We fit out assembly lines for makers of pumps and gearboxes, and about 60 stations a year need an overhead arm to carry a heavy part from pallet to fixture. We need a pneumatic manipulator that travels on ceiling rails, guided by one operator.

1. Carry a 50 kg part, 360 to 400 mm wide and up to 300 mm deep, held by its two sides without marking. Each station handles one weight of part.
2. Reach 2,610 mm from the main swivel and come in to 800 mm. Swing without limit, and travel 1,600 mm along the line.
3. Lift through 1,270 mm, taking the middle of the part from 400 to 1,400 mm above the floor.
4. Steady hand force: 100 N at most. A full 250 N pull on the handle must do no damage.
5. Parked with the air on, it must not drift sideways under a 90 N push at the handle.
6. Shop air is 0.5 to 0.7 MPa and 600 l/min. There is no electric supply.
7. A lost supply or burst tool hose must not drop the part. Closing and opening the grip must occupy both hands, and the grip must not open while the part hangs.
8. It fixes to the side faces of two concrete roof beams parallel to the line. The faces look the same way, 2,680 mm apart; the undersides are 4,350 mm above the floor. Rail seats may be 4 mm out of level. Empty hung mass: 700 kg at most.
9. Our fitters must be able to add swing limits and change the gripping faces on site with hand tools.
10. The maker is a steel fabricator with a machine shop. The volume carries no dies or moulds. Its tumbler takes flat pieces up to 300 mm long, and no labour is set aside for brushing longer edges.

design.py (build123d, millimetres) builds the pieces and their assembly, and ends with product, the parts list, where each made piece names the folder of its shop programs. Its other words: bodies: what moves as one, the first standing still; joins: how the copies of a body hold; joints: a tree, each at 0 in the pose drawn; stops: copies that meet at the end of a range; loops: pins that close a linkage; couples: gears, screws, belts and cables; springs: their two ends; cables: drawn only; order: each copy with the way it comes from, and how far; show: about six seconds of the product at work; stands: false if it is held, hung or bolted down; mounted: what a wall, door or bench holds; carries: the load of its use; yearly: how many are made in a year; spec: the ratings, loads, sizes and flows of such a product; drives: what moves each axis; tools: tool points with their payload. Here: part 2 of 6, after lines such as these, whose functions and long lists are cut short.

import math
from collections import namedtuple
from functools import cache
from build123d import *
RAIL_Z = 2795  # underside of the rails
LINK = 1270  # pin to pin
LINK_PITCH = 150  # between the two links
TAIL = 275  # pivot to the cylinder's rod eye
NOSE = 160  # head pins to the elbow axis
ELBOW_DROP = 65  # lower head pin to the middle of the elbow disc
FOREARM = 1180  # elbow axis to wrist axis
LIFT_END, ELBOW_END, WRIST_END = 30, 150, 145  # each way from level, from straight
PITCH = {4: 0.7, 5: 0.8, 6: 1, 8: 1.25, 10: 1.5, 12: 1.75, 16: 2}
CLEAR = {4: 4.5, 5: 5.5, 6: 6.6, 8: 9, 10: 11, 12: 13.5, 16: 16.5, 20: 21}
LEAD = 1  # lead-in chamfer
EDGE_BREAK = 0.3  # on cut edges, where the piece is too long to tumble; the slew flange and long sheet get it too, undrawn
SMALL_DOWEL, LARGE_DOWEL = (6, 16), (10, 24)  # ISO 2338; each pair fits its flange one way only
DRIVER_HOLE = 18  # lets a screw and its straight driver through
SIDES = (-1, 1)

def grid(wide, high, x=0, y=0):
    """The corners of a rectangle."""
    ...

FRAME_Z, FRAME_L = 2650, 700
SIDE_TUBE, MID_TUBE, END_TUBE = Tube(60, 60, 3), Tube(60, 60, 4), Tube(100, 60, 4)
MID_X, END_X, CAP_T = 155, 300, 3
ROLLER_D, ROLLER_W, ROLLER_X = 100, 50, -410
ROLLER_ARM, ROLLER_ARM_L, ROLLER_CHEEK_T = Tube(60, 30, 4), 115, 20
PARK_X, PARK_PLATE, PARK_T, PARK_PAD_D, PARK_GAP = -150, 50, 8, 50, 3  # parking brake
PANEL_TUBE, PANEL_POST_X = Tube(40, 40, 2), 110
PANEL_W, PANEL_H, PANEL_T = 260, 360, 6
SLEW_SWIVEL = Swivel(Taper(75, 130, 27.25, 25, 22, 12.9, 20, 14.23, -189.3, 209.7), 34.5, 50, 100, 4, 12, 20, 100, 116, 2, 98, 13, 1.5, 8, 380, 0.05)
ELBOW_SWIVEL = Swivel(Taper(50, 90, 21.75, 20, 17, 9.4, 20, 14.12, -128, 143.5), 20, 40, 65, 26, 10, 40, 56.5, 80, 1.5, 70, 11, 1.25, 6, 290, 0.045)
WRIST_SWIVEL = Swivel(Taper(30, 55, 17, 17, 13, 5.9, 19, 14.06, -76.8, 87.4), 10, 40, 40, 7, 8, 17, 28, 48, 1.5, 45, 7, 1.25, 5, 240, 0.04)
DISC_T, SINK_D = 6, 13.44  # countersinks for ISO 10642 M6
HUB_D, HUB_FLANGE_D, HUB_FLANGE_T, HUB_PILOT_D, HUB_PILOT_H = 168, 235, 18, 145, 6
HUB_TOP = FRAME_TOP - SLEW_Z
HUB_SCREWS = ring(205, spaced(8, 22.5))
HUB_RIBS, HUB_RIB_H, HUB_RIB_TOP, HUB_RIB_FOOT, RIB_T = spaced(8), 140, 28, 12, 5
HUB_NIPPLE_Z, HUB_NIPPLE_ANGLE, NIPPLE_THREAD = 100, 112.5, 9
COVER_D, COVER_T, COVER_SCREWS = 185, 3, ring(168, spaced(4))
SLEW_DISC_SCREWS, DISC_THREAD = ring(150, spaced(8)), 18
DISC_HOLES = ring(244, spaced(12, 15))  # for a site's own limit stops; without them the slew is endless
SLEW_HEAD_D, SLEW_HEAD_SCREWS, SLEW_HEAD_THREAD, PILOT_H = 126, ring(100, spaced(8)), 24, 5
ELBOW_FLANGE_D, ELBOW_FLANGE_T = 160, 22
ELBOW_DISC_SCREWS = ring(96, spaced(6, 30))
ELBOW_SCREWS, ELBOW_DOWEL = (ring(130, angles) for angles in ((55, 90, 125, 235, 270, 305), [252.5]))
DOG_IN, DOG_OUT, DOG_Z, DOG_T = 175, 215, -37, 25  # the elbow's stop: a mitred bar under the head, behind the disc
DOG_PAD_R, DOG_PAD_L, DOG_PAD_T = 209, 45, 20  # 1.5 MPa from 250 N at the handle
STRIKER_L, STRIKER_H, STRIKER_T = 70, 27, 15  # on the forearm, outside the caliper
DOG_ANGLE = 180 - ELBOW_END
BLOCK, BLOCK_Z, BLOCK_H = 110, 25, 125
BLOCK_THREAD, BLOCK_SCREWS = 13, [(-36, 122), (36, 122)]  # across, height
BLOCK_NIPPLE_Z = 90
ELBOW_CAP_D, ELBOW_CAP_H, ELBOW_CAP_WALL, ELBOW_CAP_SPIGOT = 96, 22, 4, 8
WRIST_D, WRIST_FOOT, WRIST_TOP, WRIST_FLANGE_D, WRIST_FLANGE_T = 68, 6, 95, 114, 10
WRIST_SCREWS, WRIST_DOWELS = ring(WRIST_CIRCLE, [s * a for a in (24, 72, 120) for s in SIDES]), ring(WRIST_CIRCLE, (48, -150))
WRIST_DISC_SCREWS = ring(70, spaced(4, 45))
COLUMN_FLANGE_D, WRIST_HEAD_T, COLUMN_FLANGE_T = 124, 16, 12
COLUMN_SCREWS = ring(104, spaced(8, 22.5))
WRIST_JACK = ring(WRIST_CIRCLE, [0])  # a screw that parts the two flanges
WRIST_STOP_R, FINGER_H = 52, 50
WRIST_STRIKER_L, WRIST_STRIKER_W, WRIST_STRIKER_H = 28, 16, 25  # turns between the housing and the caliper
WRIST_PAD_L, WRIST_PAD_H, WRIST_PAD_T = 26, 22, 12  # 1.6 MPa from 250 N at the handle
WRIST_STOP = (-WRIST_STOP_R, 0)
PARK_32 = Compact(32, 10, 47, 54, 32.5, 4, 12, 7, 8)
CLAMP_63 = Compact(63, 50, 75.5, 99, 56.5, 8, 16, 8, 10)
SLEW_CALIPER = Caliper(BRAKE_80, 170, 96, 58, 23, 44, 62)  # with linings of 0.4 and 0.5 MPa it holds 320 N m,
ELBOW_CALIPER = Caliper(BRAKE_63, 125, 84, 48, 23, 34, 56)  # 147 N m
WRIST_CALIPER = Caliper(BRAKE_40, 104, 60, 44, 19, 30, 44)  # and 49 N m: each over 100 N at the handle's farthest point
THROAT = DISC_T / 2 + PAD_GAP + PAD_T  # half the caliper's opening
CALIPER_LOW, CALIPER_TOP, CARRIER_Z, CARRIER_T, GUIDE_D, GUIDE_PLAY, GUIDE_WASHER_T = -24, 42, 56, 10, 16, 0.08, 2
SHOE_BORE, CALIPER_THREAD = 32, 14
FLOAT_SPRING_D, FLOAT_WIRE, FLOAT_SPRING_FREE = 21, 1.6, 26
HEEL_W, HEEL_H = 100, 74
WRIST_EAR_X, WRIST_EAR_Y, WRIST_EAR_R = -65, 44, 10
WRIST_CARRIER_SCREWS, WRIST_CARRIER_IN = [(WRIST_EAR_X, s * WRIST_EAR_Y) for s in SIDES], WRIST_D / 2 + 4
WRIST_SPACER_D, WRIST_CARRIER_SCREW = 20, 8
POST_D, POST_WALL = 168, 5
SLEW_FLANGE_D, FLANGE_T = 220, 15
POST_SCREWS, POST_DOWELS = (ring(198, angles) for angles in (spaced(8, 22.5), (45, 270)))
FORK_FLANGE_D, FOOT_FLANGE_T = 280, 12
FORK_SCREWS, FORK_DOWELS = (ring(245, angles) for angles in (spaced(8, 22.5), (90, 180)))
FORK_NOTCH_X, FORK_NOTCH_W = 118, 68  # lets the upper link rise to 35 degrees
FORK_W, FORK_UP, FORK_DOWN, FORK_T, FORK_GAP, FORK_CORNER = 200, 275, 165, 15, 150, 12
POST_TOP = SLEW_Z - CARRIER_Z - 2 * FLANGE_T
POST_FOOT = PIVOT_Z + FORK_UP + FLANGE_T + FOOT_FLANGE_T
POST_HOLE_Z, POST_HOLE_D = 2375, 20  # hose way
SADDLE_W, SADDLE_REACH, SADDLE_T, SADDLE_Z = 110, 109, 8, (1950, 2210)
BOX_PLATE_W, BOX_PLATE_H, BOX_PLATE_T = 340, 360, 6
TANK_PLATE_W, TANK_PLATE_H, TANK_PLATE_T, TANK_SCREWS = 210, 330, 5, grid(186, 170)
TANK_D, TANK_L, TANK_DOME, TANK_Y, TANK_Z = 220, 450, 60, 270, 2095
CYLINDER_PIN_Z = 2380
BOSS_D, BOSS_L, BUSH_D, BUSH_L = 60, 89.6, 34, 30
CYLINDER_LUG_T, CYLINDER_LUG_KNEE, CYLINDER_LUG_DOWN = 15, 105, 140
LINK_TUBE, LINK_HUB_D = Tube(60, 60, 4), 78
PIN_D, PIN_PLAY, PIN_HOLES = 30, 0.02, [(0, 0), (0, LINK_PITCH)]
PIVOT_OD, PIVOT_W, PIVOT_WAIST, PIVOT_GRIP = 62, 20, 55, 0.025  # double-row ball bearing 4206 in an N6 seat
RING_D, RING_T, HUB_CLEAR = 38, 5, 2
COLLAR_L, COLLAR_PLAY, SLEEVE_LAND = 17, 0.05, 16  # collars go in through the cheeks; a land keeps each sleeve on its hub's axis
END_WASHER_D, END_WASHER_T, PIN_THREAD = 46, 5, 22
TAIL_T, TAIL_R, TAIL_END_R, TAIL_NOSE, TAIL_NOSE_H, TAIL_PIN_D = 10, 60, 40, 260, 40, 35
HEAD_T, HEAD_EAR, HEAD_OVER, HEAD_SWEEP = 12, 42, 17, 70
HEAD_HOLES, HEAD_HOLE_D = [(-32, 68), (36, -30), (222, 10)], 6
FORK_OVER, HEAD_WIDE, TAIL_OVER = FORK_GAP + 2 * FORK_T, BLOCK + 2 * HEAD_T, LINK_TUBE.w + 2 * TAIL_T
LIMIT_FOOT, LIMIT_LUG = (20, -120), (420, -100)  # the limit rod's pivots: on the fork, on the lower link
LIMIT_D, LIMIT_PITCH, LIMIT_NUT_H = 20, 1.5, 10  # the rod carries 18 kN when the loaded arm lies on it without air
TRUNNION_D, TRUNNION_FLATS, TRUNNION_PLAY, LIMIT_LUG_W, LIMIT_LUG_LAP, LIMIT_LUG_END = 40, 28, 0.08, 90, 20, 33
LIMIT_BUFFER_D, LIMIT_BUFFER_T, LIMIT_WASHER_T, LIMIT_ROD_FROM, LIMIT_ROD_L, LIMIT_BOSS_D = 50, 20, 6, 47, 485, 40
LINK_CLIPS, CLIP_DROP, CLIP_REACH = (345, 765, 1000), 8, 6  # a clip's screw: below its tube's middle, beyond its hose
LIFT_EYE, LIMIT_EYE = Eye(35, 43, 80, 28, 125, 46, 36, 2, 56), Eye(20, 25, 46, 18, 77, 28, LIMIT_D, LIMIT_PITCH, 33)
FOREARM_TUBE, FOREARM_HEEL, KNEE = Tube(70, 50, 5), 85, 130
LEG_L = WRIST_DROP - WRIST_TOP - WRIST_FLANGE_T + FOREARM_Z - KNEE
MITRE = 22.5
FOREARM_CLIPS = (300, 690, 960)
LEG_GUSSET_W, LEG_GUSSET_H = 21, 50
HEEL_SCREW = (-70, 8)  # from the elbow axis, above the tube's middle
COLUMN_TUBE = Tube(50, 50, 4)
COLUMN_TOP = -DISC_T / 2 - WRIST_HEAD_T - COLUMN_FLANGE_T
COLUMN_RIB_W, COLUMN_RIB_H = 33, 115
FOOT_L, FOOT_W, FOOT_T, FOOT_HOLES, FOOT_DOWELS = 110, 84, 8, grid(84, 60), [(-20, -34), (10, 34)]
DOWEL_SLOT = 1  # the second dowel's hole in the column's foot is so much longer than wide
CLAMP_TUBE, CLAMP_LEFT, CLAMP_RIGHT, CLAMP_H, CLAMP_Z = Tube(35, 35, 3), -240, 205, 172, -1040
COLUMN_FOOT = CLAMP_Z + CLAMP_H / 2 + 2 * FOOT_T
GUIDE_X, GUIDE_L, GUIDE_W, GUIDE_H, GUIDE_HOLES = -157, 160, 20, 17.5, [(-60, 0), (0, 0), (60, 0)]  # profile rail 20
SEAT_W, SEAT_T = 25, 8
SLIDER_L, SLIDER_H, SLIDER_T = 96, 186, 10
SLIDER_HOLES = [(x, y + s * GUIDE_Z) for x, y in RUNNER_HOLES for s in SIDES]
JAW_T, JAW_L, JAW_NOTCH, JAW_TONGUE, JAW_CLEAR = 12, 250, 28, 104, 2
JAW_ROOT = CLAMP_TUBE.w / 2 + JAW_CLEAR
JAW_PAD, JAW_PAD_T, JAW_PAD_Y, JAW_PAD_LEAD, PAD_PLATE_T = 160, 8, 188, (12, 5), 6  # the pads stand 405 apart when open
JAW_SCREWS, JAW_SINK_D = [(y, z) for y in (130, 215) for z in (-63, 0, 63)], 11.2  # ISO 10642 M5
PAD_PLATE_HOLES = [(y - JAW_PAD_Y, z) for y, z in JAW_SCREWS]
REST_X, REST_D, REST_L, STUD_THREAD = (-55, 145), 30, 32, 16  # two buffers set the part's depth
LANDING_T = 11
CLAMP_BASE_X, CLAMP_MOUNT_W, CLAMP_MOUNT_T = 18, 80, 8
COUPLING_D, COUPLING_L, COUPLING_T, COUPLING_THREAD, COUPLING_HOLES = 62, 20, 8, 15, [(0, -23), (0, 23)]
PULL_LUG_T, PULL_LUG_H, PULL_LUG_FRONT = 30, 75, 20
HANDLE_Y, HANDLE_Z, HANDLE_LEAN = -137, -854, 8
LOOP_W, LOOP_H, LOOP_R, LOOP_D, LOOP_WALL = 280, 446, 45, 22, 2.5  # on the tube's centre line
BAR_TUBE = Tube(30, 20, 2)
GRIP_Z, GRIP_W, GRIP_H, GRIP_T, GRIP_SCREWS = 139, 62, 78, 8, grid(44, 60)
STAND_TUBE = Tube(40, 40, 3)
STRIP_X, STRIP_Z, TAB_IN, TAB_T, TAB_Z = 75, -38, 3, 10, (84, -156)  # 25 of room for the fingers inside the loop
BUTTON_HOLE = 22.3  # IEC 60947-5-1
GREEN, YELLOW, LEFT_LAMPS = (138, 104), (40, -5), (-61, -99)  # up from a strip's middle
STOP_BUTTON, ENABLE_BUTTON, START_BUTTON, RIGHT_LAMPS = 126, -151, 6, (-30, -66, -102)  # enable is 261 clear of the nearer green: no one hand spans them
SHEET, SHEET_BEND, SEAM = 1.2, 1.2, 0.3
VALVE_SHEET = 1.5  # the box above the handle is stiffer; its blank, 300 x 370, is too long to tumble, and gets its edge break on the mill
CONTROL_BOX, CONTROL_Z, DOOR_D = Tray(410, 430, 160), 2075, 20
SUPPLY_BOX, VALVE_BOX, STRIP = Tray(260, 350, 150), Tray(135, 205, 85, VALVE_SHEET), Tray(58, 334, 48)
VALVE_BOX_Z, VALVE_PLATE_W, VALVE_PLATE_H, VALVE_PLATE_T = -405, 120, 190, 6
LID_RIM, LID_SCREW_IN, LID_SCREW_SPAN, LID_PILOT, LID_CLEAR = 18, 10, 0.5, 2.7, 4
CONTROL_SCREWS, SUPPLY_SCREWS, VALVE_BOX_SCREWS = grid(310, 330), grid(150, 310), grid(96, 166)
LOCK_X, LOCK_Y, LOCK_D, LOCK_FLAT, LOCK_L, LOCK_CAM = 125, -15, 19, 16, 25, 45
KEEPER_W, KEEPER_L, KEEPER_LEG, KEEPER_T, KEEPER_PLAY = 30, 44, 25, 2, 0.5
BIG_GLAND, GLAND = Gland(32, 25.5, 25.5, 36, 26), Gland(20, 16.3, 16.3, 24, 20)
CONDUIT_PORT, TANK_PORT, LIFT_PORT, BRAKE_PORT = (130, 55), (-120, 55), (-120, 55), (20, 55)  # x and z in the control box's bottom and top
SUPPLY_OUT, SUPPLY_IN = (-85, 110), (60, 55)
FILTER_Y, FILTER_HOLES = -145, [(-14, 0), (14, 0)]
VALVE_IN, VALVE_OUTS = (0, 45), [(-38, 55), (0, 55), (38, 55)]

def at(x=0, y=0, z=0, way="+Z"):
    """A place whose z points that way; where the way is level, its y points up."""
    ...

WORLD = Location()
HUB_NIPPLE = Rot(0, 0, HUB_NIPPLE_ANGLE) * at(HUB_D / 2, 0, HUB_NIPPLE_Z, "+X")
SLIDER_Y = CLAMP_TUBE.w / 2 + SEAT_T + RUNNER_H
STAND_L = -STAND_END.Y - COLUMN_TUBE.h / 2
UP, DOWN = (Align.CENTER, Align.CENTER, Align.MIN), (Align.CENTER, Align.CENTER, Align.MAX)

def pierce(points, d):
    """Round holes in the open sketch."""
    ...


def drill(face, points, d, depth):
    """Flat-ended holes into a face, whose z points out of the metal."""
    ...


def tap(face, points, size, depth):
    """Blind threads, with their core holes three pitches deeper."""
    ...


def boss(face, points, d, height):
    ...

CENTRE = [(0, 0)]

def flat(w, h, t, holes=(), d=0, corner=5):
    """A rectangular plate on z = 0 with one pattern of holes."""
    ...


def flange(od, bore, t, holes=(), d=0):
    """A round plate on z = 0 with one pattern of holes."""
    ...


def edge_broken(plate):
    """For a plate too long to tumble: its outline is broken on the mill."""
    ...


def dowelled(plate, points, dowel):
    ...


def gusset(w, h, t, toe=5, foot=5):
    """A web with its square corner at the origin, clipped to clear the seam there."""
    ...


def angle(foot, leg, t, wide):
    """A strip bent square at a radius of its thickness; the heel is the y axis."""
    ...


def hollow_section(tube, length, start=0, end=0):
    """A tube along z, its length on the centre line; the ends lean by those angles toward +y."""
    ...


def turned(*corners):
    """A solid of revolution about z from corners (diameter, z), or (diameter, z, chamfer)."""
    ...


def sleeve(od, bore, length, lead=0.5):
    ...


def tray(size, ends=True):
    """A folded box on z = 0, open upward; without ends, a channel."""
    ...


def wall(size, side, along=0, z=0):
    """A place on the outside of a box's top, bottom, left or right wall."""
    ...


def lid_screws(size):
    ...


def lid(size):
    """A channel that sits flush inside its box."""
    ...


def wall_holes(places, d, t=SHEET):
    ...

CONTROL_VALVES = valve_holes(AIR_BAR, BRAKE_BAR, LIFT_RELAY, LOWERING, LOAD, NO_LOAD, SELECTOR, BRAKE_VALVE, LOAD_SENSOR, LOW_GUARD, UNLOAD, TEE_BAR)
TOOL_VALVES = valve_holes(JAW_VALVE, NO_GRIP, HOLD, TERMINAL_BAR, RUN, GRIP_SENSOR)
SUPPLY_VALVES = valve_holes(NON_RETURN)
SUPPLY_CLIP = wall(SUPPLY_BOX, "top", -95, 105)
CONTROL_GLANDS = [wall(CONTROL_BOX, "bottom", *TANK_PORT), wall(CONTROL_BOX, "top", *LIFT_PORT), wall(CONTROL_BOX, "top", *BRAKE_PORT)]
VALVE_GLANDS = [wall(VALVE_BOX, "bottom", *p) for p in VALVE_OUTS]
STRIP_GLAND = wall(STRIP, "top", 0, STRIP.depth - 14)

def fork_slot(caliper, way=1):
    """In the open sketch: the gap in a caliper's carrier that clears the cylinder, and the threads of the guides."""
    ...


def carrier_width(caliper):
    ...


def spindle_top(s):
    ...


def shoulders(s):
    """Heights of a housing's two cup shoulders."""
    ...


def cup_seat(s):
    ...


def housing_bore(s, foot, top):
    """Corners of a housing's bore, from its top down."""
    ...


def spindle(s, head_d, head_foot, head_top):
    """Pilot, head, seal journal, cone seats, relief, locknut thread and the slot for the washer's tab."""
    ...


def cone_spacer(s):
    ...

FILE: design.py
def make_roller_cheek():
    """Runs on to the end tube, which takes its twist."""
    low, top, frame = FRAME_Z + 6 - RAIL_Z + ROLLER_D / 2, 24, -END_X - END_TUBE.w / 2 - ROLLER_X
    crown = ROLLER_D / 2 - (top - low) * math.tan(math.radians(12))
    with BuildPart() as cheek:
        with BuildSketch() as outline:
            Polygon((-ROLLER_D / 2, low), (frame, low), (frame, low + END_TUBE.h - 12), (crown, top), (-crown, top), align=None)
            fillet(outline.vertices().group_by(Axis.Y)[-1], 22)
            pierce(CENTRE, 16)
        extrude(amount=ROLLER_CHEEK_T)
    return cheek.part


def make_parking_plate():
    return flat(PARK_PLATE, PARK_PLATE, PARK_T, grid(PARK_32.holes, PARK_32.holes), PARK_32.screw)


def make_panel_post():
    return hollow_section(PANEL_TUBE, PANEL_H)


def box_plate(w, h, t, box_screws, valves):
    """The plate behind a box; the screws of the box and of its valves go into it."""
    with BuildPart() as plate:
        with BuildSketch():
            RectangleRounded(w, h, 5)
            pierce(box_screws, 6)
            pierce(valves, 4)
        extrude(amount=t)
    return plate.part


def make_panel():
    return edge_broken(box_plate(PANEL_W, PANEL_H, PANEL_T, SUPPLY_SCREWS, SUPPLY_VALVES))


def make_supply_box():
    with BuildPart() as box:
        add(tray(SUPPLY_BOX))
        drill(at(z=SHEET), SUPPLY_SCREWS, CLEAR[6], SHEET)
        drill(at(z=SHEET), SUPPLY_VALVES, CLEAR[4], SHEET)
        wall_holes([wall(SUPPLY_BOX, "bottom", *SUPPLY_OUT), wall(SUPPLY_BOX, "top", *SUPPLY_IN)], GLAND.thread + 0.4)
        wall_holes([wall(SUPPLY_BOX, "left", FILTER_Y, SUPPLY_OUT[1] + x) for x, _ in FILTER_HOLES], CLEAR[6])
        wall_holes([SUPPLY_CLIP], CLEAR[4])
        wall_holes(lid_screws(SUPPLY_BOX), LID_CLEAR)
    return box.part


def make_supply_lid():
    return lid(SUPPLY_BOX)


# ================================================================ slew
def make_slew_hub():
    foot, top = DISC_T / 2, HUB_TOP + HUB_PILOT_H
    with BuildPart() as hub:
        add(turned((HUB_D, foot, LEAD), (HUB_D, HUB_TOP - HUB_FLANGE_T), (HUB_FLANGE_D, HUB_TOP - HUB_FLANGE_T, LEAD), (HUB_FLANGE_D, HUB_TOP, LEAD),
                   (HUB_PILOT_D, HUB_TOP), (HUB_PILOT_D, top, LEAD), *housing_bore(SLEW_SWIVEL, foot, top)))
        drill(at(z=HUB_TOP), HUB_SCREWS, CLEAR[12], HUB_FLANGE_T)
        tap(at(z=foot, way="-Z"), SLEW_DISC_SCREWS, 8, DISC_THREAD)
        drill(HUB_NIPPLE, CENTRE, 5, HUB_D / 4)  # grease way
        drill(HUB_NIPPLE, CENTRE, 6, NIPPLE_THREAD)
    return hub.part


def make_hub_rib():
    return gusset(HUB_RIB_TOP, HUB_RIB_H, RIB_T, foot=HUB_RIB_FOOT)


ROTARY_SIDE, ROTARY_H, ROTARY_NECK, ROTARY_THREAD, ROTARY_DEPTH = 60, 70, 12, 36, 20  # rotary joint


def make_hub_cover():
    with BuildPart() as cover:  # its square window keeps the rotary joint from turning
        with BuildSketch():
            Circle(COVER_D / 2)
            RectangleRounded(ROTARY_SIDE + 0.4, ROTARY_SIDE + 0.4, 4, mode=Mode.SUBTRACT)
            pierce(COVER_SCREWS, CLEAR[6])
        extrude(amount=COVER_T)
    return cover.part


def make_slew_spindle():
    with BuildPart() as part:
        add(spindle(SLEW_SWIVEL, SLEW_HEAD_D, -CARRIER_Z, -16))
        tap(at(z=-CARRIER_Z, way="-Z"), SLEW_HEAD_SCREWS, 12, SLEW_HEAD_THREAD)
        drill(at(z=spindle_top(SLEW_SWIVEL)), CENTRE, ROTARY_THREAD, ROTARY_DEPTH)  # M36 x 1.5
    return part.part


def make_slew_spacer():
    return cone_spacer(SLEW_SWIVEL)


def make_slew_disc():
    with BuildPart() as disc:
        with BuildSketch():
            Circle(SLEW_SWIVEL.disc_d / 2)
            pierce(CENTRE, SLEW_HEAD_D + 2)
            pierce(SLEW_DISC_SCREWS, CLEAR[8])
            pierce(DISC_HOLES, CLEAR[10])
        extrude(amount=DISC_T)
    return edge_broken(disc.part)


def make_slew_flange():
    with BuildPart() as plate:
        with BuildSketch() as outline:
            Circle(SLEW_FLANGE_D / 2)
            Rectangle(SLEW_CALIPER.radius + SLEW_CALIPER.back, carrier_width(SLEW_CALIPER), align=(Align.MIN, Align.CENTER))
            fillet(outline.vertices().group_by(Axis.X)[-1], 10)
            fork_slot(SLEW_CALIPER)
            pierce(CENTRE, SLEW_SWIVEL.pilot + 0.5)
            pierce(SLEW_HEAD_SCREWS, CLEAR[12])
            pierce(POST_SCREWS, 10)
            pierce(POST_DOWELS, LARGE_DOWEL[0])
        extrude(amount=FLANGE_T)
    return plate.part


# ================================================================ brakes
def caliper_outline(c):
    lobe = c.back - c.guide_x
    with BuildSketch() as outline:
        RectangleRounded(c.width, c.width, 7)
        with Locations((c.guide_x, 0)):
            SlotCenterToCenter(2 * c.guide_y, 2 * lobe, rotation=90)
        fillet([outline.vertices().sort_by_distance((c.guide_x - lobe, s * c.width / 2))[0] for s in SIDES], 11)
    return outline.sketch


def caliper(c):
    with BuildPart() as body:
        extrude(Pos(0, 0, CALIPER_LOW) * caliper_outline(c), amount=CALIPER_TOP - CALIPER_LOW)
        with Locations((c.throat, 0, 0)):
            Box(c.width, 2 * carrier_width(c), 2 * THROAT, align=(Align.MAX, Align.CENTER, Align.CENTER), mode=Mode.SUBTRACT)
        top = at(z=CALIPER_TOP)
        drill(top, CENTRE, SHOE_BORE, CALIPER_TOP)  # guides the shoe and takes its drag
        drill(top, [(c.guide_x, s * c.guide_y) for s in SIDES], GUIDE_D, CALIPER_TOP - CALIPER_LOW)
        tap(top, grid(c.cylinder.holes, c.cylinder.holes), c.cylinder.screw, CALIPER_THREAD)
        drill(at(z=CALIPER_LOW, way="-Z"), CENTRE, 5, -CALIPER_LOW)
    return body.part


def make_slew_caliper():
    return caliper(SLEW_CALIPER)


def make_elbow_caliper():
    return caliper(ELBOW_CALIPER)


def make_wrist_caliper():
    return caliper(WRIST_CALIPER)


SHOE_D, SHOE_STUD, SHOE_NECK, SHOE_UNDERCUT, SHOE_THREAD = SHOE_BORE - 0.1, 13, 3, 2.2, 12


def shoe_height(c):
    return CALIPER_TOP - c.cylinder.stand - THROAT


def shoe(c):
    high, stud = shoe_height(c), c.cylinder.thread
    with BuildPart() as part:
        add(turned((0, 0), (SHOE_D, 0, 0.5), (SHOE_D, high, 0.5), (stud - SHOE_UNDERCUT, high), (stud - SHOE_UNDERCUT, high + SHOE_NECK), (stud, high + SHOE_NECK),
                   (stud, high + SHOE_STUD, LEAD), (0, high + SHOE_STUD)))
        tap(at(way="-Z"), CENTRE, 5, SHOE_THREAD)
    return part.part


def make_large_shoe():
    return shoe(SLEW_CALIPER)


def make_middle_shoe():
    return shoe(ELBOW_CALIPER)


def make_small_shoe():
    return shoe(WRIST_CALIPER)


def make_caliper_guide():
    """Floats on its screw until tightened, so that a pair finds the caliper's bores."""
    d, length = GUIDE_D - GUIDE_PLAY, CARRIER_Z - CALIPER_LOW
    return turned((CLEAR[8], 0), (d, 0, 0.4), (d, length, 0.4), (CLEAR[8], length))


def make_caliper_spring():
    return flange(FLOAT_SPRING_D, FLOAT_SPRING_D - 2 * FLOAT_WIRE, CARRIER_Z - CALIPER_TOP)


def make_elbow_carrier():
    """A fork in front of the elbow block; the origin is on the elbow axis."""
    c = ELBOW_CALIPER
    half = [(BLOCK / 2, HEEL_W / 2), (BLOCK / 2 + 22, HEEL_W / 2), (BLOCK / 2 + 32, carrier_width(c) / 2), (c.radius + c.back, carrier_width(c) / 2)]
    with BuildPart() as plate:
        with BuildSketch() as fork:
            Polygon(*[(x, -y) for x, y in half], *reversed(half), align=None)
            fillet(fork.vertices().group_by(Axis.X)[-1], 10)
            fork_slot(c)
        extrude(amount=CARRIER_T)
    return plate.part


HEEL_Z = CARRIER_Z + CARRIER_T + HEEL_H / 2


def make_carrier_heel():
    return flat(HEEL_W, HEEL_H, CARRIER_T, [(x, z - HEEL_Z) for x, z in BLOCK_SCREWS], CLEAR[10], corner=3)


def make_wrist_carrier():
    c = WRIST_CALIPER
    with BuildPart() as plate:
        with BuildSketch():
            with Locations((-WRIST_CARRIER_IN, 0)):
                RectangleRounded(c.radius + c.back - WRIST_CARRIER_IN, carrier_width(c), 12, align=(Align.MAX, Align.CENTER))
            fork_slot(c, -1)
            pierce(WRIST_CARRIER_SCREWS, WRIST_CARRIER_SCREW)
        extrude(amount=CARRIER_T)
    return plate.part


def make_stop_finger():
    """A wedge under the wrist's brake carrier, whose sides lie flat to the striker at either end; the origin is on the wrist axis."""
    lean, room = math.radians(180 - WRIST_END), WRIST_PAD_T + WRIST_STRIKER_W / 2
    half = [(r, r * math.tan(lean) - room / math.cos(lean)) for r in (WRIST_STOP_R - WRIST_STRIKER_L / 2, WRIST_STOP_R + WRIST_STRIKER_L / 2)]
    with BuildPart() as finger:
        with BuildSketch():
            Polygon(*[(-r, w) for r, w in half], *[(-r, -w) for r, w in reversed(half)], align=None)
        extrude(amount=FINGER_H)
    return finger.part


def make_wrist_pad():
    return flat(WRIST_PAD_L, WRIST_PAD_H, WRIST_PAD_T, corner=2)


def make_wrist_striker():
    return flat(WRIST_STRIKER_L, WRIST_STRIKER_W, WRIST_STRIKER_H, CENTRE, CLEAR[8], corner=2)


def make_carrier_spacer():
    return flange(WRIST_SPACER_D, CLEAR[WRIST_CARRIER_SCREW], WRIST_TOP - CARRIER_Z - CARRIER_T)


# ================================================================ post and fork
def make_post_tube():
    with BuildPart() as tube:
        add(flange(POST_D, POST_D - 2 * POST_WALL, POST_TOP - POST_FOOT))
        drill(at(0, POST_D / 2, POST_HOLE_Z - POST_FOOT, "+Y"), CENTRE, POST_HOLE_D, POST_D)
    return tube.part


def make_post_flange():
    return dowelled(flange(SLEW_FLANGE_D, POST_D - 20, FLANGE_T, POST_SCREWS, CLEAR[10]), POST_DOWELS, LARGE_DOWEL)


def make_post_foot():
    with BuildPart() as plate:
        add(dowelled(flange(FORK_FLANGE_D, POST_D - 20, FOOT_FLANGE_T, FORK_SCREWS, 10), FORK_DOWELS, LARGE_DOWEL))
        drill(at(z=FOOT_FLANGE_T), POST_SCREWS, DRIVER_HOLE, FOOT_FLANGE_T)
    return plate.part


def make_saddle():
    with BuildPart() as saddle:
        with BuildSketch():
            with Locations((0, SADDLE_REACH)):
                Rectangle(SADDLE_W, 40, align=(Align.CENTER, Align.MAX))
            pierce(CENTRE, POST_D)
            pierce(POST_SCREWS[1:3], DRIVER_HOLE)
        extrude(amount=SADDLE_T)
    return saddle.part


def make_control_plate():
    with BuildPart() as plate:
        add(edge_broken(box_plate(BOX_PLATE_W, BOX_PLATE_H, BOX_PLATE_T, CONTROL_SCREWS, CONTROL_VALVES)))
        drill(at(0, TANK_Z - CONTROL_Z, BOX_PLATE_T), TANK_SCREWS, DRIVER_HOLE, BOX_PLATE_T)
    return plate.part


def make_tank_plate():
    return edge_broken(flat(TANK_PLATE_W, TANK_PLATE_H, TANK_PLATE_T, TANK_SCREWS, CLEAR[8]))


def make_cylinder_lug():
    """Reaches from the post to the boss, whose axis is the origin"""
    post, top, neck = TAIL - POST_D / 2, POST_TOP - CYLINDER_PIN_Z, BOSS_D / 2 - 5
    with BuildPart() as lug:
        with BuildSketch():
            Polygon((20, -neck), (CYLINDER_LUG_KNEE, -neck), (post - 10, -CYLINDER_LUG_DOWN), (post, -CYLINDER_LUG_DOWN), (post, top - 8), (post - 8, top),
                    (CYLINDER_LUG_KNEE, top), (20, neck), align=None)
            pierce(CENTRE, BOSS_D)
        extrude(amount=CYLINDER_LUG_T)
    return lug.part


def make_cylinder_boss():
    return sleeve(BOSS_D, BUSH_D, BOSS_L, LEAD)


def make_fork_flange():
    with BuildPart() as plate:
        add(dowelled(flange(FORK_FLANGE_D, 80, FLANGE_T, FORK_SCREWS, CLEAR[10]), FORK_DOWELS, LARGE_DOWEL))
        with BuildSketch():
            with Locations((FORK_NOTCH_X, 0)):
                RectangleRounded(FORK_NOTCH_W, FORK_NOTCH_W, 4, align=(Align.MIN, Align.CENTER))
        extrude(amount=FLANGE_T, mode=Mode.SUBTRACT)
    return plate.part


def fork_outline():
    with BuildSketch() as outline:
        with Locations((0, FORK_UP)):
            Rectangle(FORK_W, FORK_UP + FORK_DOWN, align=(Align.CENTER, Align.MAX))
        fillet(outline.vertices().group_by(Axis.Y)[0], FORK_CORNER)
        pierce(PIN_HOLES, RING_D)
        pierce([LIMIT_FOOT], LIMIT_EYE.bore)
    return outline.sketch


def make_fork_cheek():
    with BuildPart() as cheek:
        extrude(fork_outline(), amount=FORK_T)
        chamfer([e for face in cheek.faces().filter_by(Plane.XY) for e in face.outer_wire().edges().sort_by(Axis.Y)[:-1]], EDGE_BREAK)  # all but the welded end
    return cheek.part


def make_control_box():
    with BuildPart() as box:
        add(tray(CONTROL_BOX))
        drill(at(z=SHEET), CONTROL_SCREWS, CLEAR[6], SHEET)
        drill(at(z=SHEET), CONTROL_VALVES, CLEAR[4], SHEET)
        wall_holes([wall(CONTROL_BOX, "bottom", *CONDUIT_PORT)], BIG_GLAND.thread + 0.4)
        wall_holes(CONTROL_GLANDS, GLAND.thread + 0.4)
    return box.part


def make_control_door():
    with BuildPart() as door:
        add(tray(CONTROL_BOX._replace(depth=DOOR_D)))
        with BuildSketch(Plane((LOCK_X, -LOCK_Y, 0))):
            Circle(LOCK_D / 2 + 0.15)
            Rectangle(2 * LOCK_D, LOCK_FLAT + 0.3, mode=Mode.INTERSECT)
        extrude(amount=SHEET, mode=Mode.SUBTRACT)
    return door.part


def make_lock_keeper():
    return angle(KEEPER_L, KEEPER_LEG, KEEPER_T, KEEPER_W)


# ================================================================ links
COPE_IN = 27  # a link tube's sawn end from its pin


def make_link_tube():
    with BuildPart() as tube:
        with Locations((0, 0, COPE_IN)):
            add(hollow_section(LINK_TUBE, LINK - 2 * COPE_IN))
        drill(at(LINK_TUBE.w / 2, way="+X"), [(0, 0), (0, LINK)], LINK_HUB_D, LINK_TUBE.w)  # coped to the hubs
        drill(at(-LINK_TUBE.w / 2, way="-X"), [(CLIP_DROP, z) for z in LINK_CLIPS], 4, LINK_TUBE.wall)  # for clips; they vent the tube in welding
    return tube.part


PIVOT_SEAT = PIVOT_OD - PIVOT_GRIP


def link_hub(gap, over):
    end, shoulder, seat = gap / 2 - HUB_CLEAR, over / 2 - COLLAR_L - PIVOT_W, PIVOT_SEAT
    return turned((seat, -end, LEAD), (LINK_HUB_D, -end, LEAD), (LINK_HUB_D, end, LEAD), (seat, end, LEAD),
                  (seat, shoulder), (PIVOT_WAIST, shoulder), (PIVOT_WAIST, -shoulder), (seat, -shoulder))


def make_fork_hub():
    return link_hub(FORK_GAP, FORK_OVER)


def make_head_hub():
    return link_hub(BLOCK, HEAD_WIDE)


def pivot_sleeve(over):
    end, land, bore, waist = over / 2 - COLLAR_L - PIVOT_W, SLEEVE_LAND / 2, PIN_D + 0.4, PIVOT_WAIST - 0.6
    half = [(bore, end, LEAD), (RING_D, end, 0.5), (RING_D, land), (waist, land, LEAD)]
    return turned(*[(d, -z, *lead) for d, z, *lead in half], *reversed(half))


def make_fork_sleeve():
    return pivot_sleeve(FORK_OVER)


def make_head_sleeve():
    return pivot_sleeve(HEAD_WIDE)


def make_pivot_collar():
    return sleeve(RING_D - COLLAR_PLAY, PIN_D - PIN_PLAY + COLLAR_PLAY, COLLAR_L)


def make_pivot_ring():
    return sleeve(RING_D, PIN_D + 0.4, RING_T, 0.3)


def pin(d, over, play=PIN_PLAY, short=0.5):
    """A fixed pin is shorter than its cheeks' outer faces, so that the end washers clamp."""
    end = (over - short) / 2
    with BuildPart() as part:
        add(turned((0, -end), (d - play, -end, LEAD), (d - play, end, LEAD), (0, end)))
        tap(at(z=end), CENTRE, 10, PIN_THREAD)
        tap(at(z=-end, way="-Z"), CENTRE, 10, PIN_THREAD)
    return part.part


def make_fork_pin():
    return pin(PIN_D, FORK_OVER)


def make_head_pin():
    return pin(PIN_D, HEAD_WIDE)


def make_tail_pin():
    return pin(TAIL_PIN_D, TAIL_OVER)


def make_limit_pin():
    return pin(LIMIT_EYE.bore, FORK_OVER)


def make_tail_ring():
    return sleeve(45, TAIL_PIN_D + 0.4, (LINK_TUBE.w - LIFT_EYE.wide) / 2, 0.3)


def make_end_washer():
    return flange(END_WASHER_D, CLEAR[10], END_WASHER_T)


def make_tail_plate():
    back = math.asin((TAIL_R - TAIL_END_R) / TAIL)
    front = math.asin(TAIL_R / math.hypot(TAIL_NOSE, TAIL_NOSE_H / 2)) - math.atan(TAIL_NOSE_H / 2 / TAIL_NOSE)
    upper = [(TAIL_NOSE, TAIL_NOSE_H / 2), (TAIL_R * math.sin(front), TAIL_R * math.cos(front)), (-TAIL_R * math.sin(back), TAIL_R * math.cos(back)),
             (-TAIL - TAIL_END_R * math.sin(back), TAIL_END_R * math.cos(back))]
    with BuildPart() as plate:
        with BuildSketch():
            with BuildLine():
                for s in SIDES:
                    nose, a, b, end = [(x, s * y) for x, y in upper]
                    Line(nose, a)
                    ThreePointArc(a, (0, s * TAIL_R), b)
                    Line(b, end)
                ThreePointArc(end, (-TAIL - TAIL_END_R, 0), (end[0], -end[1]))
                Line(nose, (nose[0], -nose[1]))
            make_face()
            pierce(CENTRE, LINK_HUB_D + 0.4)
            pierce([(-TAIL, 0)], TAIL_PIN_D)
        extrude(amount=TAIL_T)
    return edge_broken(plate.part)


def make_limit_lug():
    rise = -LIMIT_LUG[1] - LINK_TUBE.h / 2 + LIMIT_LUG_LAP
    with BuildPart() as lug:
        with BuildSketch() as outline:
            with Locations((0, rise)):
                Rectangle(LIMIT_LUG_W, rise + LIMIT_LUG_END, align=(Align.CENTER, Align.MAX))
            fillet(outline.vertices().group_by(Axis.Y)[0], 25)
            pierce(CENTRE, TRUNNION_D)
        extrude(amount=TAIL_T)
    return lug.part


TRUNNION_L, TRUNNION_FLAT_W = TAIL_OVER + 1.5, LIMIT_BUFFER_D + 2


def make_limit_trunnion():
    """Turns in the lugs; the rod slides through it, and the stops meet its flats."""
    with BuildPart() as trunnion:
        add(pin(TRUNNION_D, TRUNNION_L, TRUNNION_PLAY, 0))
        with Locations(*[(0, s * (TRUNNION_FLATS + TRUNNION_D) / 2, 0) for s in SIDES]):
            Box(2 * TRUNNION_D, TRUNNION_D, TRUNNION_FLAT_W, mode=Mode.SUBTRACT)
        drill(at(y=TRUNNION_FLATS / 2, way="+Y"), CENTRE, CLEAR[20], TRUNNION_FLATS)
    return trunnion.part


def make_limit_boss():
    return sleeve(LIMIT_BOSS_D, LIMIT_EYE.bore, (FORK_GAP - LIMIT_EYE.wide) / 2)  # puts the eye's pin in plain shear


def make_limit_buffer():
    return flange(LIMIT_BUFFER_D, LIMIT_D - 0.6, LIMIT_BUFFER_T)  # grips the rod, and so stays against its nut


def make_limit_washer():
    return flange(LIMIT_BUFFER_D, CLEAR[20], LIMIT_WASHER_T)


# ================================================================ head and elbow
def make_head_cheek():
    low, deck, nose = BLOCK_Z - ELBOW_DROP, BLOCK_Z + BLOCK_H - ELBOW_DROP, NOSE + BLOCK / 2 + HEAD_OVER
    peak = LINK_PITCH + HEAD_EAR / math.tan(math.radians(22.5))  # the top slopes down to the nose at 45 degrees
    chin = DOG_Z + DOG_T - ELBOW_DROP  # carries the stop bar
    with BuildPart() as cheek:
        with BuildSketch() as outline:
            corners = {(-HEAD_EAR, chin): 2, (0, chin): 10, (0, low): 10, (nose, low): 4, (nose, deck): 4, (peak - deck - HEAD_EAR, deck): HEAD_SWEEP, (-HEAD_EAR, peak): HEAD_EAR}
            Polygon(*corners, align=None)
            for corner, radius in corners.items():
                fillet(outline.vertices().sort_by_distance(corner)[0], radius)
            pierce(PIN_HOLES, RING_D)
            pierce(HEAD_HOLES, HEAD_HOLE_D)
        extrude(amount=HEAD_T)
    return cheek.part


def make_elbow_block():
    top = BLOCK_Z + BLOCK_H
    with BuildPart() as block:
        with Locations((0, 0, BLOCK_Z)):
            Box(BLOCK, BLOCK, BLOCK_H, align=UP)
        low, high = shoulders(ELBOW_SWIVEL)
        drill(at(z=top), CENTRE, ELBOW_SWIVEL.waist, BLOCK_H)
        drill(at(z=top), CENTRE, cup_seat(ELBOW_SWIVEL), top - high)
        drill(at(z=BLOCK_Z, way="-Z"), CENTRE, cup_seat(ELBOW_SWIVEL), low - BLOCK_Z)
        mouths = block.edges().filter_by(GeomType.CIRCLE).sort_by(Axis.Z)
        chamfer([mouths[0], mouths[-1]], LEAD)
        tap(at(BLOCK / 2, way="+X"), BLOCK_SCREWS, 10, BLOCK_THREAD)
        drill(at(-BLOCK / 2, 0, BLOCK_NIPPLE_Z, "-X"), CENTRE, 6, BLOCK / 4)  # grease way
    return block.part


def dog_width(r):
    """The stop bar's ends lie a pad and half the striker inside two radii of the elbow."""
    lean = math.radians(DOG_ANGLE)
    return 2 * (r * math.tan(lean) - (DOG_PAD_T + STRIKER_T / 2) / math.cos(lean))

def make_stop_bar():
    """Flat bar along z, mitred at both ends; its broad side faces +x."""
    with BuildPart() as bar:
        with BuildSketch(Plane.YZ):
            Polygon(*[(r - (DOG_IN + DOG_OUT) / 2, s * dog_width(r) / 2) for s in SIDES for r in (DOG_OUT, DOG_IN)[::s]], align=None)
        extrude(amount=DOG_T / 2, both=True)
    return bar.part


def make_dog_pad():
    return flat(DOG_PAD_L, DOG_T - 2, DOG_PAD_T, corner=2)


def make_elbow_striker():
    return flat(STRIKER_L, STRIKER_H, STRIKER_T, corner=2)


def make_elbow_spindle():
    with BuildPart() as part:
        add(spindle(ELBOW_SWIVEL, ELBOW_FLANGE_D, -DISC_T / 2 - ELBOW_FLANGE_T, -DISC_T / 2))
        face = at(z=-DISC_T / 2)
        drill(face, ELBOW_SCREWS, 10, ELBOW_FLANGE_T)
        drill(face, ELBOW_DISC_SCREWS, 6, ELBOW_FLANGE_T)
        drill(face, ELBOW_DOWEL, SMALL_DOWEL[0], ELBOW_FLANGE_T)
    return part.part


def make_elbow_spacer():
    return cone_spacer(ELBOW_SWIVEL)


def turning_disc(s, screws, stops=(), d=0):
    with BuildPart() as disc:
        add(flange(s.disc_d, s.journal + 0.5, DISC_T, stops, d))
        with Locations(*[(x, y, DISC_T) for x, y in screws]):
            CounterSinkHole(CLEAR[6] / 2, SINK_D / 2, counter_sink_angle=90)
    return disc.part


def make_elbow_disc():
    return turning_disc(ELBOW_SWIVEL, ELBOW_DISC_SCREWS)


def make_elbow_cap():
    seat, inside = cup_seat(ELBOW_SWIVEL) + 0.085, ELBOW_SWIVEL.bearing.od - 2 * ELBOW_CAP_WALL
    return turned((0, ELBOW_CAP_H - ELBOW_CAP_WALL), (inside, ELBOW_CAP_H - ELBOW_CAP_WALL), (inside, -ELBOW_CAP_SPIGOT), (seat, -ELBOW_CAP_SPIGOT, LEAD),
                  (seat, 0), (ELBOW_CAP_D, 0), (ELBOW_CAP_D, ELBOW_CAP_H, 4), (0, ELBOW_CAP_H))


# ================================================================ forearm and wrist
def make_forearm_flange():
    return dowelled(flange(ELBOW_FLANGE_D, ELBOW_SWIVEL.pilot + 0.5, FLANGE_T, ELBOW_SCREWS, CLEAR[10]), ELBOW_DOWEL, SMALL_DOWEL)


FOREARM_L, KNEE_L = FOREARM_HEEL + FOREARM - KNEE, KNEE * math.sqrt(2)
HEEL_HOLE = at(FOREARM_TUBE.w / 2, HEEL_SCREW[1], FOREARM_HEEL + HEEL_SCREW[0], "+X")


def make_forearm_tube():
    with BuildPart() as tube:
        add(hollow_section(FOREARM_TUBE, FOREARM_L, 0, MITRE))
        drill(at(-FOREARM_TUBE.w / 2, way="-X"), [(CLIP_DROP, FOREARM_HEEL + x) for x in FOREARM_CLIPS], 4, FOREARM_TUBE.wall)
        drill(HEEL_HOLE, CENTRE, 10, FOREARM_TUBE.wall)
    return tube.part


def make_forearm_knee():
    return hollow_section(FOREARM_TUBE, KNEE_L, -MITRE, MITRE)


def make_forearm_leg():
    return hollow_section(FOREARM_TUBE, LEG_L, -MITRE, 0)


def make_forearm_cap():
    return flat(FOREARM_TUBE.w - 2, FOREARM_TUBE.h - 2, CAP_T, corner=7)


def make_leg_flange():
    with BuildPart() as plate:
        with BuildSketch():
            Circle(WRIST_FLANGE_D / 2)
            with Locations(*[(x / 2, y) for x, y in WRIST_CARRIER_SCREWS]):
                SlotCenterToCenter(-WRIST_EAR_X, 2 * WRIST_EAR_R)  # two ears carry the brake
            pierce(WRIST_SCREWS, CLEAR[6])
            pierce(WRIST_CARRIER_SCREWS, CLEAR[WRIST_CARRIER_SCREW])
            pierce(WRIST_DOWELS, SMALL_DOWEL[0])
        extrude(amount=WRIST_FLANGE_T)
    return plate.part


def make_leg_gusset():
    return gusset(LEG_GUSSET_W, LEG_GUSSET_H, RIB_T)


def make_wrist_housing():
    with BuildPart() as housing:
        add(turned((WRIST_D, WRIST_FOOT, LEAD), (WRIST_D, WRIST_TOP - WRIST_FLANGE_T), (WRIST_FLANGE_D, WRIST_TOP - WRIST_FLANGE_T, LEAD), (WRIST_FLANGE_D, WRIST_TOP, LEAD),
                   *housing_bore(WRIST_SWIVEL, WRIST_FOOT, WRIST_TOP)))
        drill(at(z=WRIST_TOP), WRIST_SCREWS + WRIST_JACK, 6, WRIST_FLANGE_T)
        drill(at(z=WRIST_TOP), WRIST_DOWELS, SMALL_DOWEL[0], WRIST_FLANGE_T)
    return housing.part


def make_wrist_spindle():
    with BuildPart() as part:
        add(spindle(WRIST_SWIVEL, COLUMN_FLANGE_D, -DISC_T / 2 - WRIST_HEAD_T, -DISC_T / 2))
        drill(at(z=-DISC_T / 2), COLUMN_SCREWS + [WRIST_STOP], 8, WRIST_HEAD_T)
        drill(at(z=-DISC_T / 2), WRIST_DISC_SCREWS, 6, WRIST_HEAD_T)
    return part.part


def make_wrist_spacer():
    return cone_spacer(WRIST_SWIVEL)


def make_wrist_disc():
    return turning_disc(WRIST_SWIVEL, WRIST_DISC_SCREWS, [WRIST_STOP], CLEAR[8])


# ================================================================ column and handle
def make_column_flange():
    return flange(COLUMN_FLANGE_D, WRIST_SWIVEL.pilot + 0.5, COLUMN_FLANGE_T, COLUMN_SCREWS, CLEAR[8])


def make_column_tube():
    return hollow_section(COLUMN_TUBE, COLUMN_TOP - COLUMN_FOOT)


def make_column_rib():
    return gusset(COLUMN_RIB_W, COLUMN_RIB_H, RIB_T, foot=8)


def make_column_foot():
    """One dowel places the clamp; the other only clocks it, in a slot that points at the first."""
    (x0, y0), (x1, y1) = FOOT_DOWELS
    with BuildPart() as foot:
        add(dowelled(flat(FOOT_L, FOOT_W, FOOT_T, FOOT_HOLES, CLEAR[8]), [(x0, y0)], SMALL_DOWEL))
        with BuildSketch():
            with Locations((x1, y1)):
                SlotCenterToCenter(DOWEL_SLOT, SMALL_DOWEL[0], rotation=math.degrees(math.atan2(y1 - y0, x1 - x0)))
        extrude(amount=FOOT_T, mode=Mode.SUBTRACT)
    return foot.part


def make_clamp_plate():
    return dowelled(flat(FOOT_L, FOOT_W, FOOT_T, FOOT_HOLES, 8), FOOT_DOWELS, SMALL_DOWEL)


def make_valve_plate():
    return box_plate(VALVE_PLATE_W, VALVE_PLATE_H, VALVE_PLATE_T, VALVE_BOX_SCREWS, TOOL_VALVES)


def make_valve_box():
    with BuildPart() as box:
        add(tray(VALVE_BOX))
        drill(at(z=VALVE_SHEET), VALVE_BOX_SCREWS, CLEAR[6], VALVE_SHEET)
        drill(at(z=VALVE_SHEET), TOOL_VALVES, CLEAR[4], VALVE_SHEET)
        wall_holes([wall(VALVE_BOX, "top", *VALVE_IN)], BIG_GLAND.thread + 0.4, VALVE_SHEET)
        wall_holes(VALVE_GLANDS, GLAND.thread + 0.4, VALVE_SHEET)
        wall_holes(lid_screws(VALVE_BOX), LID_CLEAR, VALVE_SHEET)
    return box.part


def make_valve_lid():
    return lid(VALVE_BOX)


def make_handle_stand():
    return hollow_section(STAND_TUBE, STAND_L, 0, -HANDLE_LEAN)


def make_handle_seat():
    return flat(GRIP_W, GRIP_H, GRIP_T, GRIP_SCREWS, 6, corner=3)


def make_handle_clamp():
    return flat(GRIP_W, GRIP_H, GRIP_T, GRIP_SCREWS, CLEAR[6], corner=3)


def make_handle_bow():
    with BuildPart() as bow:
        with BuildLine() as path:
            FilletPolyline((0, LOOP_H / 2), (LOOP_W / 2, LOOP_H / 2), (LOOP_W / 2, -LOOP_H / 2), (0, -LOOP_H / 2), radius=LOOP_R)
        with BuildSketch(Plane(at(y=LOOP_H / 2, way="+X"))):
            Circle(LOOP_D / 2)
            Circle(LOOP_D / 2 - LOOP_WALL, mode=Mode.SUBTRACT)
        sweep(path=path.line)
    return bow.part


BAR_COPE_IN = 9


def make_handle_bar():
    with BuildPart() as bar:
        with Locations((0, 0, BAR_COPE_IN)):
            add(hollow_section(BAR_TUBE, LOOP_H - 2 * BAR_COPE_IN))
        drill(at(BAR_TUBE.w / 2, way="+X"), [(0, 0), (0, LOOP_H)], LOOP_D, BAR_TUBE.w)  # coped to the loop
    return bar.part


def make_strip_tab():
    """On edge round the bar, and as deep as the strips, so that it bears a blow on their buttons."""
    with BuildPart() as tab:
        with BuildSketch():
            with Locations((0, (STRIP.depth - BAR_TUBE.h) / 2)):
                RectangleRounded(2 * STRIP_X - STRIP.w, STRIP.depth - 2 * TAB_IN, 1)
            Rectangle(BAR_TUBE.w + 0.4, BAR_TUBE.h, mode=Mode.SUBTRACT)
        extrude(amount=TAB_T)
    return tab.part


def strip(buttons):
    with BuildPart() as box:
        add(tray(STRIP))
        drill(at(z=SHEET), [(0, y) for y in buttons], BUTTON_HOLE, SHEET)
        wall_holes([STRIP_GLAND], GLAND.thread + 0.4)
        wall_holes(lid_screws(STRIP), LID_CLEAR)
    return box.part


STRIP_BUTTONS = [GREEN + YELLOW + LEFT_LAMPS, (STOP_BUTTON, START_BUTTON) + RIGHT_LAMPS + (ENABLE_BUTTON,)]


def make_left_strip():
    return strip(STRIP_BUTTONS[0])


def make_right_strip():
    return strip(STRIP_BUTTONS[1])


def make_strip_lid():
    return lid(STRIP)


# ================================================================ clamp
CLAMP_BEAM_L, CLAMP_END_L = CLAMP_RIGHT - CLAMP_LEFT - CLAMP_TUBE.h, CLAMP_H - CLAMP_TUBE.h
STUD_HOLE = at(0, CLAMP_TUBE.h / 2, CLAMP_RIGHT - CLAMP_TUBE.h / 2, "+Y")  # for the landing foot; it vents the frame in welding


def make_clamp_beam():
    with BuildPart() as tube:
        add(hollow_section(CLAMP_TUBE, CLAMP_BEAM_L, -45, 45))
        drill(STUD_HOLE, CENTRE, CLEAR[8], CLAMP_TUBE.wall)
    return tube.part


def make_clamp_end():
    return hollow_section(CLAMP_TUBE, CLAMP_END_L, -45, 45)


def make_guide_seat():
    return flat(GUIDE_L, SEAT_W, SEAT_T, GUIDE_HOLES, 5, corner=2)


def make_clamp_mount():
    return flat(CLAMP_MOUNT_W, CLAMP_H - 2 * CLAMP_TUBE.h, CLAMP_MOUNT_T, grid(CLAMP_63.holes, CLAMP_63.holes), CLEAR[8])


def jaw_sinks():
    with Locations(*[(x, y, JAW_T) for x, y in JAW_SCREWS]):
        CounterSinkHole(CLEAR[5] / 2, JAW_SINK_D / 2, counter_sink_angle=90)


def make_jaw():
    """The jaws' x counts from the middle of the frame's tubes."""
    with BuildPart() as jaw:
        with BuildSketch():
            with Locations((JAW_ROOT + JAW_NOTCH, 0)):
                RectangleRounded(JAW_L - JAW_NOTCH, CLAMP_H, 6, align=(Align.MIN, Align.CENTER))
            with Locations((JAW_ROOT, 0)):
                Rectangle(JAW_NOTCH, JAW_TONGUE, align=(Align.MIN, Align.CENTER))  # between the two guides
        extrude(amount=JAW_T)
        jaw_sinks()
    return jaw.part


def make_fixed_jaw():
    with BuildPart() as jaw:  # laps the whole end tube, and is welded along both its corners
        with BuildSketch():
            with Locations((JAW_ROOT + JAW_L, 0)):
                RectangleRounded(JAW_ROOT + JAW_L + CLAMP_TUBE.w / 2, CLAMP_H, 6, align=(Align.MAX, Align.CENTER))
        extrude(amount=JAW_T)
        jaw_sinks()
    return jaw.part


def make_pad_plate():
    return flat(JAW_PAD, JAW_PAD, PAD_PLATE_T, PAD_PLATE_HOLES, 5, corner=1)  # changed with its pad for another part


def jaw_pad_section():
    """Its back lies on y = 0; the edge at +x leads the part in."""
    half, (long, deep) = JAW_PAD / 2, JAW_PAD_LEAD
    return [(-half, 0), (half, 0), (half, JAW_PAD_T - deep), (half - long, JAW_PAD_T), (-half, JAW_PAD_T)]


def make_jaw_pad():
    with BuildPart() as pad:
        with BuildSketch():
            Polygon(*jaw_pad_section(), align=None)
        extrude(amount=JAW_PAD / 2, both=True)
    return pad.part


def make_rest_post():
    with BuildPart() as post:
        boss(WORLD, CENTRE, REST_D, REST_L)
        tap(at(z=REST_L), CENTRE, 8, STUD_THREAD)
    return post.part


def make_landing_boss():
    return flange(REST_D, 8, LANDING_T)


def make_jaw_slider():
    return flat(SLIDER_L, SLIDER_H, SLIDER_T, SLIDER_HOLES, CLEAR[5], corner=3)


def make_pull_lug():
    with BuildPart() as lug:
        with Locations((0, -PULL_LUG_FRONT, 0)):
            Box(PULL_LUG_T, PULL_LUG_FRONT + SLIDER_Y, PULL_LUG_H, align=(Align.MAX, Align.MIN, Align.CENTER))
        tap(at(way="+X"), COUPLING_HOLES, 6, COUPLING_THREAD)
    return lug.part


# ================================================================ standard parts and bought units
CAP_HEADS = {4: (7, 3), 5: (8.5, 4), 6: (10, 5), 8: (13, 6), 10: (16, 8), 12: (18, 10)}  # ISO 4762: head, key
HEXAGONS = {4: (7, 2.8, 3.2), 6: (10, 4, 5.2), 8: (13, 5.3, 6.8), 12: (18, 7.5, 10.8), 16: (24, 10, 14.8)}  # ISO 4017, 4032: flats, head, nut


def hexagon(flats, high, z=0):
    with BuildPart() as prism:
        with BuildSketch(Plane.XY.offset(z)):
            RegularPolygon(flats / 2, 6, major_radius=False)
        extrude(amount=high)
    return prism.part


@cache
def cap_screw(size, length):
    head, key = CAP_HEADS[size]
    with BuildPart() as screw:
        add(turned((0, -length), (size, -length, 0.5), (size, 0), (head, 0), (head, size, size / 10), (0, size)))
        add(hexagon(key, size, 0.45 * size), mode=Mode.SUBTRACT)
    return screw.part


@cache
def hex_bolt(size, length):
    with BuildPart() as bolt:
        add(turned((0, -length), (size, -length, 0.6), (size, 0), (0, 0)))
        add(hexagon(*HEXAGONS[size][:2]))
    return bolt.part


@cache
def sunk_screw(size, length):
    with BuildPart() as screw:
        add(turned((0, -length), (size, -length, 0.5), (size, -0.62 * size), (2.24 * size, 0), (0, 0)))
        add(hexagon(size - 2, size, -0.44 * size), mode=Mode.SUBTRACT)
    return screw.part


def shoulder_screw(d, length, size, thread, head, high):
    """ISO 7379; the shoulder's end is on z = 0."""
    neck, shoulder = size - 1.4 * PITCH[size], d - 0.04
    with BuildPart() as screw:
        add(turned((0, -thread), (size, -thread, 0.6), (size, -2 * PITCH[size]), (neck, -2 * PITCH[size]), (neck, 0), (shoulder, 0), (shoulder, length),
                   (head, length), (head, length + high, 0.6), (0, length + high)))
        add(hexagon(d / 2, high, length + 0.4 * high), mode=Mode.SUBTRACT)
    return screw.part


def dowel(d, length):
    return turned((0, 0), (d, 0, d / 10), (d, length, d / 10), (0, length))


def plain_nut(size, flats, high):
    with BuildPart() as nut:
        add(hexagon(flats, high))
        drill(at(z=high), CENTRE, size, high)
    return nut.part


@cache
def stiff_nut(size):
    """ISO 7040."""
    flats, _, high = HEXAGONS[size]
    top = high + max(1.8, 0.3 * size)
    with BuildPart() as nut:
        add(plain_nut(size, flats, high))
        add(turned((size, high), (0.94 * flats, high), (0.8 * flats, top), (size, top)))
    return nut.part


ANCHOR_STUD = 36


def make_anchor():
    """The sleeve begins on z = 0 and runs into the concrete."""
    return turned((0, -70), (16, -70, 1), (16, 0), (12, 0), (12, ANCHOR_STUD, 1), (0, ANCHOR_STUD))


def make_lid_screw():
    with BuildPart() as screw:
        add(turned((0, -9.5), (0.7, -9.5), (3.5, -6.7), (3.5, 0), (6.6, 0), (6.6, 1.7), (4.5, 2.9), (0, 2.9)))
        with Locations((0, 0, 2.9)):
            Box(3.6, 0.8, 3, mode=Mode.SUBTRACT)
            Box(0.8, 3.6, 3, mode=Mode.SUBTRACT)
    return screw.part


def make_limit_rod():
    return turned((0, -LIMIT_ROD_L), (LIMIT_D, -LIMIT_ROD_L, 0.6), (LIMIT_D, 0), (0, 0))


def make_trunnion_buffer():
    return flange(LIMIT_BUFFER_D, 22, LIMIT_BUFFER_T)  # rides on the trunnion between the lugs, and catches the sinking arm


def make_grease_nipple():
    with BuildPart() as nipple:
        add(turned((0, -5.5), (6, -5.5, 0.5), (6, 3), (4, 5), (4, 6.5), (6.5, 8), (4.5, 10.5), (0, 10.5)))
        add(hexagon(7, 3))
    return nipple.part
